**Hand-over after customer visit: white 96-well plate**

The customer makes immunoassay kits in which each well gives off its own light, read from above. They need a white, single-use 96-well plate with fixed, flat-bottomed wells: 500,000 a year, at a works cost under €0.60 packed.

**It must fit their equipment**
- Base (ANSI/SLAS 1 and 3): 127.76 x 85.48 mm ±0.25, corners R3.18, unbroken flange 2.41 mm high, ledge at least 1.27 mm.
- Height (ANSI/SLAS 2): 14.35 mm ±0.25.
- Wells (ANSI/SLAS 4): 9 mm pitch, A1 centred 14.38 and 11.24 mm from the base edges. Washer and reader heads want mouths of 6.7 to 7.0 mm.
- Lids: body top 122.5 to 124.5 x 80.5 to 82.3 mm.
- Well undersides at least 1 mm above the bench.

**In use**
- Antibody must stick by plain coating; medium binding is enough.
- A well takes a 300 µl wash without spilling.
- Neither light nor a stray drop may pass to the next well.
- Adhesive film must seal every well, pressed on with a 40 N roller.
- A robot grips the middle of the long sides with 10 N.
- Plates are spun at 1000 g with 200 µl a well, held up by the base edge only. They want a factor of two against breaking.
- Plates stack ten high, sliding no more than 0.4 mm either way and never touching the open wells below.
- 4 °C store, 37 °C incubator, water-based buffers, a wipe with dilute ethanol or bleach. Not sterile, not reused.
- Used plates are burnt at a charge by weight: 50 g at most.
- A1 must be found at a glance, with room for a 30 x 5 mm label.

**The maker** is a plastics moulder. Their tools open in a straight line, with no side movements, and the feed leaves a stub to be removed. One person minds the press, so no hand assembly.

---

**What the brief settles**

The standards fix the base, height and well grid. I am left with the well depth, what lies between the wells, and how the wells hang from the base.

The spin is the worst load. An estimated 46 g plate with 96 x 0.2 g of liquid weighs 65.2 g; at 1000 g that is 0.0652 x 9,810 = 640 N, all standing on the base edge. I check the roller at 50 N and the gripper at 15 N, above what the customer uses.

**Decisions**

1. **One moulding in white polystyrene.** Medical-grade polystyrene binds protein as moulded, so no surface treatment is paid for. Polypropylene binds poorly untreated and shrinks about 1.5%, or 1.5 mm over the 99 mm between the end columns; polystyrene shrinks about 0.5 mm, which is easier to hold to the grid. About 3% titanium dioxide makes the whole wall opaque and reflective. A painted clear plate would need another operation and put paint near the sample.

2. **Well size.** The mouth is 6.8 mm, the floor 6.35 mm and the depth 10.7 mm. That holds about 363 µl, so a 300 µl wash stops about 1.75 mm below the brim. The bore tapers 1.2° a side to release its pin. With a 1.1 mm floor, the underside lies 14.35 - 10.7 - 1.1 = 2.55 mm above the bench. Going down to the permitted 1 mm would gain volume, but in a stack the floors would strike the wells below before the base had seated.

3. **Separate tubes, with pockets between them.** A solid block is the simple alternative. It would fill 77 spaces of about 24 mm² by 9.9 mm, adding 18 cm³ or 19 g, and break the 50 g limit. It would also leave lumps 5.9 mm across that cool slowly and sink. Instead each well is a tube, 8.4 mm outside at the mouth, with four-pointed pockets open upward. At 8.3 mm the plate would be 1 g lighter, but the spin, at 630 N, would put an estimated 21 MPa in the middle bores, over the 40 / 2 = 20 MPa that a factor of two allows. Bending stress falls with the square of the wall, so going from 0.75 to 0.80 mm brings it to 21 x (0.75 / 0.80)² x 640 / 630 = 19 MPa. Over most of the tube's side, light must cross two walls and an air gap.

4. **Pockets open upward, closed below.** Tubes hanging from a flat top deck would also save weight, but a stray drop would lie on that deck. Here a drop between the wells falls into a pocket. The well rims stand 0.8 mm above the deck and the ribs, so there is no level bridge between mouths.

5. **Tying the tubes into a stiff block.** The floors of wells and pockets form one 1.1 mm sheet. Ribs 0.6 mm thick at the top bridge the 136 inner gaps between neighbouring tubes; webs about 1 mm thick close the 36 gaps round the edge. Without these ties the tube tops would be free and the sheet would bend almost alone. A 0.2 mm chamfer round each pocket floor removes the notch at the foot of the tubes and ribs.

6. **Hanging the block from the skirt.** Letting the floors rest on the bench would be stronger, but the brief forbids it. The deck is only 1.1 mm thick, so 32 cross ribs, 9.9 mm deep, also span the channel between outer wells and skirt: ten on each long side, six on each end. If they carried everything, each would average 640 / 32 = 20 N. Radii of 1 mm ease their roots at the wells and the step to their feet.

7. **Skirt and base.** The skirt is 1.1 to 1.3 mm thick and leans 2°. The ledge is 1.78 mm wide on the long sides, 1.29 mm of it flat between the edge radii. The body top is 123 x 81 mm, inside the lid range.

8. **Stacking.** A step 1.31 mm up inside the flange lands on the edge rim of the plate below. With the flange alone as guide, a plate could slide about 0.7 mm across and 0.8 mm along, yet between the cross ribs the step leaves the flat of the rim after 0.63 mm. Ten guide ribs sloped at 30° cut the play to 0.25 mm each way. The upper floors stay 1.24 mm above the open wells.

9. **Sealing face, label and A1.** All 96 rims are flat, 0.8 mm wide, and level with the edge rim. A 6 mm chamfer on the body marks A1; the base corner stays round for the nests. A recess 36 x 5.8 mm and 0.1 mm deep takes the label.

10. **Feeding from the centre.** The grid has a pocket exactly in the middle, so the plastic enters beneath it. The farthest corner is 76 mm away, 69 times the 1.1 mm wall. An end gate would make that 134 mm, or 122 times, and would scar the flange.

**Making**

- One injection mould, straight pull, parted at the foot of the flange. At an estimated 20 s a shot, 500,000 plates take about 2,800 hours, so one cavity is enough.
- The moving half carries 96 well pins and 77 pocket cores. The plate shrinks onto them and stays on that half.
- The fixed half cores the underside and carries a heated sprue bush, so there is no runner to scrap.
- Every pulled wall has draft: 0.5° on tubes and pockets, 1° or more elsewhere.
- Ejector pins push on the 77 pocket floors and on ten lugs of 2.7 x 1.7 mm at the edge rim. Ejection is estimated at 6 kN; the lugs alone would see 6,000 / 46 = 130 MPa and crush.
- A drill takes off the sprue, leaving a dimple 0.5 mm deep with 0.6 mm of pocket floor above it. No well floor is touched.
- No release agent, because it would spoil the binding.

**Bought in**

- Polystyrene, white masterbatch and packaging. No bought components.

**Order of work (there is no assembly)**

1. Blend and mould.
2. Take out by robot and cool flat.
3. Drill off the sprue in a jig.
4. Remove chips and dust with ionised air.
5. Inspect for short fills and warp; leak-test samples.
6. Seal in a pouch and box.

**Check against the brief**

- Base, flange, height, grid, mouths, lid fit: met at nominal size (base 127.76 x 85.48 mm, flange 2.41 mm, height 14.35 mm, A1 at 14.38 and 11.24 mm, mouths 6.8 mm for 6.7 to 7.0, top 123 x 81 mm for 122.5 to 124.5 x 80.5 to 82.3); moulded tolerances to be tested.
- Ledge: met at nominal size, 1.29 mm flat at the narrowest against 1.27 mm; with so little to spare, to be tested as moulded, and the edge radii reduced if it falls short.
- Bench clearance: met, 2.55 mm.
- 300 µl wash: met, 363 µl to the brim.
- Medium binding: to be tested.
- Light between wells: open, and to be tested. The ribs and the floor sheet, needed for stiffness, are solid paths between neighbours. The customer must say how little light their reader can detect; if more passes, the pigment must be increased.
- Stray drops: to be tested.
- Film seal: to be tested; it depends on warp.
- Roller: met. Even 50 N on a single rim of 19.1 mm² gives 2.6 MPa, and across the middle it bends the block far less than the spin.
- Gripper: met. At 15 N, a skirt strip 8.4 mm wide between ribs sees 15 x 8.4 / 8 = 15.8 N·mm over 1.7 mm³, or 9 MPa, against about 40 at break.
- Spin at 1000 g: not shown. The estimate is 19 MPa in the middle bores and 19 MPa at the rib roots, too close to the 20 MPa allowed. Both must be worked out on the full shape, with the white grade's own strength, and tested before the mould is ordered; if either is too high, the tubes or ribs must be thickened. Faster runs need a pad under the floors.
- Stacking: met at nominal size, 0.25 mm play against 0.4 mm, and 1.24 mm over the wells; the play is to be measured on moulded plates. Only weight holds the stack together.
- Temperature and wiping: met; polystyrene suits -20 to 60 °C and dilute wipes, but not ketones or an autoclave.
- Mass: met, about 46 g; even 3% more for the titanium dioxide makes 47 g, against 50 g.
- A1 and label: met. There are no row letters or column numbers, so users must count from the chamfer.
- Cost: not costed, so the €0.60 is open; material, press time, drilling and packing must be priced before release. One material, one cavity, no runner and no treatment serve it; drilling off the sprue works against it.

design.py (build123d, millimetres) builds the pieces and their assembly, and ends with product, the parts list, where each made piece names the folder of its shop programs. Its other words: bodies: what moves as one, the first standing still; order: each copy with the way it comes from, and how far; carries: the load of its use; yearly: how many are made in a year; spec: the ratings, loads, sizes and flows of such a product.

FILE: design.py
"""White 96-well flat-bottom ELISA plate: one polystyrene moulding."""
from math import copysign, radians, sqrt, tan

from build123d import *


# Base: SBS plate, ANSI/SLAS 1 (footprint), 2 (height) and 3 (short flange)
LENGTH, WIDTH, CORNER_R = 127.76, 85.48, 3.18
HEIGHT, FLANGE_H = 14.35, 2.41
WALL = 1.1  # deck, ledge, floors and the top of the skirt
FOOT_WALL = 1.5  # slips over the rim of the plate below in a stack
STACK_PLAY, LEAD_IN = 0.15, 30  # guide ribs against that rim: gap a side and slope
DRAFT, SKIRT_DRAFT, CORE_DRAFT, RIM_DRAFT = 1, 2, 0.5, 10
EDGE_R = 0.25

# Body: SBS top, takes a standard lid
TOP_L, TOP_W, TOP_R = 123, 81, 1.2
A1_CHAMFER = 6
RIM_W = 0.9
RIM_H = 0.8  # edge rim and well rims above the deck
LUG_W, LUG_REACH = 2.7, 1.7
SIDE_LUGS_X, END_LUGS_Y = (-36, 0, 36), (-27, 27)
PANEL_L, PANEL_W, PANEL_CHAMFER = 36, 5.8, 0.8
PANEL_DEPTH = 0.1

# Wells 96: ANSI/SLAS 4, centred on the base, so that A1 lies 14.38 and 11.24 from its edges
COLUMNS, ROWS, PITCH = 12, 8, 9
MOUTH_D, TUBE_D = 6.8, 8.4
FLOOR_D, WELL_DEPTH, FLOOR_R = 6.35, 10.7, 0.2  # 360 microlitres
LINK_T = 0.6
POCKET_CHAMFER = 0.2  # takes the notch out of the foot of each tube and link rib

# Underside
BLOCK_TUBE_D = 8.2  # outside of the outer wells, at the mouth of the channel
BLOCK_WEB = 0.6  # wall between the outer wells, beyond their centre line
SIDE_RIBS, END_RIBS = COLUMNS - 2, ROWS - 2  # a cross rib at each outer well but the corner ones
RIB_T, RIB_FOOT = 0.6, 2.5
RIB_R = 1  # where a cross rib meets its well, and where it steps down to its foot
ROOT_R, CEILING_R = 0.45, 0.2  # corners of the channel: upright ones at its mouth, and under the deck
DIMPLE_DEPTH, DIMPLE_ANGLE = 0.5, 118  # where the sprue is taken off

DECK_Z = HEIGHT - RIM_H
CEILING_Z = DECK_Z - WALL
STEP_Z = FLANGE_H - WALL
FLOOR_Z = HEIGHT - WELL_DEPTH
UNDERSIDE_Z = FLOOR_Z - WALL
GRID_L, GRID_W = (COLUMNS - 1) * PITCH, (ROWS - 1) * PITCH
DECK_L, DECK_W = TOP_L - 2 * RIM_W, TOP_W - 2 * RIM_W


def lean(height, angle):
    """How far a drafted wall moves sideways over its height."""
    return height * tan(radians(angle))


def body_outline(grow, corner_r=0):
    """The top of the body, with its chamfer at A1, grown or shrunk all round."""
    with BuildSketch() as outline:
        Rectangle(TOP_L + 2 * grow, TOP_W + 2 * grow)
        a1_corner = outline.vertices().group_by(Axis.X)[0].sort_by(Axis.Y)[-1]
        chamfer(a1_corner, A1_CHAMFER + grow * (2 - sqrt(2)))
        if corner_r:
            fillet(outline.vertices(), corner_r)
    return outline.sketch


def hollow(outline, mouth_z, end_z, angle, corner=0, blend=fillet):
    """An outline sunk from mouth_z to end_z, up or down, narrowing by its draft, the corner round its blind end blended."""
    mouth = Plane.XY.offset(mouth_z)
    with BuildPart() as room:
        with BuildSketch(mouth):
            add(outline)
        extrude(amount=end_z - mouth_z, dir=(0, 0, 1))
        draft(room.faces().filter_by(Plane.XY, reverse=True), mouth, copysign(angle, end_z - mouth_z))
        if corner:
            blend(room.edges().group_by(Axis.Z)[-1 if end_z > mouth_z else 0], corner)
    return room.part


def well_bore():
    """The room in one well, from its floor to its mouth."""
    with BuildPart() as bore:
        with BuildSketch(Plane.XZ) as section:
            Polygon((0, FLOOR_Z), (FLOOR_D / 2, FLOOR_Z), (MOUTH_D / 2, HEIGHT), (0, HEIGHT), align=None)
            fillet(section.vertices().group_by(Axis.Y)[0].sort_by(Axis.X)[-1], FLOOR_R)
        revolve(axis=Axis.Z)
    return bore.part


def guide_rib():
    """A wedge between the stacking step and the foot wall; y runs outward from the rim of the plate below."""
    with BuildPart() as rib:
        with BuildSketch(Plane.YZ):
            Polygon((STACK_PLAY, STEP_Z), (STACK_PLAY + lean(STEP_Z, LEAD_IN), 0), (FOOT_WALL, 0), (FOOT_WALL, STEP_Z), align=None)
        extrude(amount=RIB_T / 2, both=True)
        draft(rib.faces().filter_by(Axis.X), Plane.XY, -DRAFT)
    return rib.part


def make_plate():
    with BuildPart() as plate:
        # Flange
        with BuildSketch():
            RectangleRounded(LENGTH, WIDTH, CORNER_R)
        extrude(amount=FLANGE_H, taper=DRAFT)
        fillet(plate.edges().group_by(Axis.Z)[-1], EDGE_R)

        # Body
        spread = lean(HEIGHT - FLANGE_H, SKIRT_DRAFT)
        with BuildSketch(Plane.XY.offset(FLANGE_H)):
            add(body_outline(spread, TOP_R + spread))
        extrude(amount=HEIGHT - FLANGE_H, taper=SKIRT_DRAFT)
        ledge = plate.faces().filter_by(Plane.XY).sort_by(Axis.Z)[1]
        fillet(ledge.inner_wires()[0].edges(), EDGE_R)

        # Deck, sunk inside the edge rim and its ten lugs
        with BuildSketch(mode=Mode.PRIVATE) as deck:
            add(body_outline(-RIM_W))
            with Locations([(x, side * DECK_W / 2) for x in SIDE_LUGS_X for side in (-1, 1)]):
                Rectangle(LUG_W, 2 * LUG_REACH, mode=Mode.SUBTRACT)
            with Locations([(end * DECK_L / 2, y) for y in END_LUGS_Y for end in (-1, 1)]):
                Rectangle(2 * LUG_REACH, LUG_W, mode=Mode.SUBTRACT)
        add(hollow(deck.sketch, HEIGHT, DECK_Z, RIM_DRAFT), mode=Mode.SUBTRACT)
        fillet(plate.edges().group_by(Axis.Z)[-1], EDGE_R)

        # Label panel
        with BuildSketch(mode=Mode.PRIVATE) as panel:
            with Locations((DECK_L / 2 - lean(RIM_H, RIM_DRAFT) - PANEL_W / 2, 0)):
                Rectangle(PANEL_W, PANEL_L)
            chamfer(panel.vertices().group_by(Axis.X)[0], PANEL_CHAMFER)
        add(hollow(panel.sketch, DECK_Z, DECK_Z - PANEL_DEPTH, RIM_DRAFT), mode=Mode.SUBTRACT)

        # Stacking step inside the flange, which lands all round on the edge rim of the plate below
        with BuildSketch(mode=Mode.PRIVATE) as step:
            RectangleRounded(LENGTH - 2 * FOOT_WALL, WIDTH - 2 * FOOT_WALL, CORNER_R - FOOT_WALL)
        add(hollow(step.sketch, 0, STEP_Z, DRAFT, EDGE_R), mode=Mode.SUBTRACT)

        # Guide ribs centre the step on that rim, one beside each lug
        with Locations([Location((x, side * TOP_W / 2), 90 - 90 * side) for x in SIDE_LUGS_X for side in (-1, 1)],
                       [Location((end * TOP_L / 2, y), -90 * end) for y in END_LUGS_Y for end in (-1, 1)]):
            add(guide_rib())

        # Channel between the skirt and the outer wells, spanned by cross ribs
        with BuildSketch(mode=Mode.PRIVATE) as channel:
            Rectangle(LENGTH, WIDTH)
            Rectangle(GRID_L + 2 * BLOCK_WEB, GRID_W + 2 * BLOCK_WEB, mode=Mode.SUBTRACT)
            with GridLocations(PITCH, PITCH, COLUMNS, ROWS):
                Circle(BLOCK_TUBE_D / 2, mode=Mode.SUBTRACT)
            fillet(channel.vertices(), ROOT_R)
            with GridLocations(PITCH, PITCH, SIDE_RIBS, 1):
                Rectangle(RIB_T, WIDTH, mode=Mode.SUBTRACT)
            fillet(channel.vertices(Select.LAST), RIB_R)
            with GridLocations(PITCH, PITCH, 1, END_RIBS):
                Rectangle(LENGTH, RIB_T, mode=Mode.SUBTRACT)
            fillet(channel.vertices(Select.LAST), RIB_R)
            add(body_outline(lean(HEIGHT - STEP_Z, DRAFT) - WALL), mode=Mode.INTERSECT)
            fillet(channel.vertices(Select.LAST), ROOT_R)
        add([hollow(bay, STEP_Z, CEILING_Z, DRAFT, CEILING_R) for bay in channel.faces()], mode=Mode.SUBTRACT)

        # Room under the floors; at the skirt the cross ribs run on down to the step
        add(hollow(body_outline(-RIB_FOOT), STEP_Z, UNDERSIDE_Z, DRAFT, RIB_R), mode=Mode.SUBTRACT)

        # Well rims
        tube_r = TUBE_D / 2 + lean(RIM_H, CORE_DRAFT)
        with BuildSketch(Plane.XY.offset(DECK_Z)):
            with GridLocations(PITCH, PITCH, COLUMNS, ROWS):
                Circle(tube_r)
        extrude(amount=RIM_H, taper=CORE_DRAFT)

        # Four-pointed pockets, which leave the tubes and the link ribs between them
        with BuildSketch(mode=Mode.PRIVATE) as pocket:
            Rectangle(PITCH - LINK_T, PITCH - LINK_T)
            with GridLocations(PITCH, PITCH, 2, 2):
                Circle(tube_r, mode=Mode.SUBTRACT)
        with GridLocations(PITCH, PITCH, COLUMNS - 1, ROWS - 1):
            add(hollow(pocket.sketch, DECK_Z, FLOOR_Z, CORE_DRAFT, POCKET_CHAMFER, chamfer), mode=Mode.SUBTRACT)

        # Gate dimple under the middle pocket
        with Locations((0, 0, UNDERSIDE_Z + DIMPLE_DEPTH / 2)):
            Cone(lean(DIMPLE_DEPTH, DIMPLE_ANGLE / 2), 0, DIMPLE_DEPTH, mode=Mode.SUBTRACT)

        # Bores
        with GridLocations(PITCH, PITCH, COLUMNS, ROWS):
            add(well_bore(), mode=Mode.SUBTRACT)
    return plate.part


if __name__ == "__main__":
    plate = make_plate()
    assembly = Compound(children=[
        Location((0, 0, 0)) * plate,  # Plate-1
    ])

GRAMS = 46
WEIGHT = round(GRAMS * 9.81 / 1000, 2)
GRIP_FORCE, GRIP_GIVE = 15, 0.03  # a gripper's squeeze, and how far both skirts give together
SKIRT_GRIP = [0, -TOP_W / 2, (FLANGE_H + HEIGHT) / 2]
A1_FLOOR = [-GRID_L / 2, GRID_W / 2, FLOOR_Z]
LEFT_RIM = [(RIM_W - TOP_L) / 2, 0, HEIGHT]

product = {
    "name": "White 96-well ELISA plate",
    "yearly": 500000,
    # The wells are used as moulded, which gives the medium-binding grade.
    "pieces": {"Plate": {"folder": "plate", "material": "PS medical", "finish": "white plastic"}},
    "bodies": {"plate": ["Plate-1"]},
    "order": [{"put": ["Plate-1"]}],
    "carries": [{"on": ["Plate-1"], "newtons": 50}],  # a roller pressing film onto the rims
    "spec": {
        "size": [LENGTH, WIDTH, HEIGHT],
        "grams": GRAMS,
        "mates": [["Plate-1", "SBS plate"], ["Plate-1", "SBS top"], ["Plate-1", "wells 96"], ["Plate-1", "pitch 9"]],
        "wetted": ["Plate-1"],
        "meets": ["water", "ethanol", "bleach"],  # ethanol and bleach only diluted, as a wipe
        "range_c": [-20, 60],
        "rcf": 1000,  # a spin-down with 200 microlitres a well, standing on the flange alone
        "loads": [{"on": "Plate-1", "newtons": GRIP_FORCE, "way": [0, 1, 0], "at": SKIRT_GRIP}],  # a gripper's jaw
        "acts": [
            {"act": "lift", "mate": "bench", "from": 0, "to": 20, "grip": "Plate-1", "at": SKIRT_GRIP,
             "by": ["weight"], "curve": [[0, WEIGHT], [20, WEIGHT]], "source": "worked"},
            # In the next three the plate stands still, and the hand moves the pipette, the lid or the film.
            {"act": "lower a tip into a well", "mate": "pipette tip", "from": 0, "to": WELL_DEPTH,
             "at": A1_FLOOR, "hold": "Plate-1", "by": ["well floor, as the stop"],
             "curve": [[0, 0], [WELL_DEPTH - 0.1, 0], [WELL_DEPTH, 1]], "source": "travel worked, force estimated"},
            {"act": "plate lid", "mate": "SBS lid", "from": 0, "to": 6.5,
             "at": LEFT_RIM, "hold": "Plate-1", "by": ["weight of the lid"],
             "curve": [[0, 0.2], [6.5, 0.2]], "source": "estimated for a usual lid of 20 g"},
            {"act": "seal peel", "mate": "sealing film", "from": 0, "to": TOP_L,
             "at": LEFT_RIM, "hold": "Plate-1", "by": ["adhesive"],
             "curve": [[0, 0], [3, 12], [10, 8], [TOP_L - 3, 8], [TOP_L, 0]], "source": "estimated from usual values"},
            # The plate is also turned over during this swing
            {"act": "flick empty and blot", "mate": "tissue", "from": 0, "to": 200, "grip": "Plate-1", "at": SKIRT_GRIP,
             "by": ["inertia", "tissue under the rims"], "curve": [[0, 0], [40, 1], [190, 1], [200, 5]], "source": "estimated"},
            {"act": "plate grip", "mate": "gripper", "from": 0, "to": GRIP_GIVE, "grip": "Plate-1", "at": SKIRT_GRIP,
             "by": ["stiffness of the skirt"], "curve": [[0, 0], [GRIP_GIVE, GRIP_FORCE]], "source": "worked"},
            {"act": "plate in nest", "mate": "SBS nest", "from": 0, "to": 3, "grip": "Plate-1", "at": SKIRT_GRIP,
             "by": ["spring of the nest"], "curve": [[0, 0], [1, 3], [3, 2]], "source": "estimated from usual values"},
        ],
    },
}
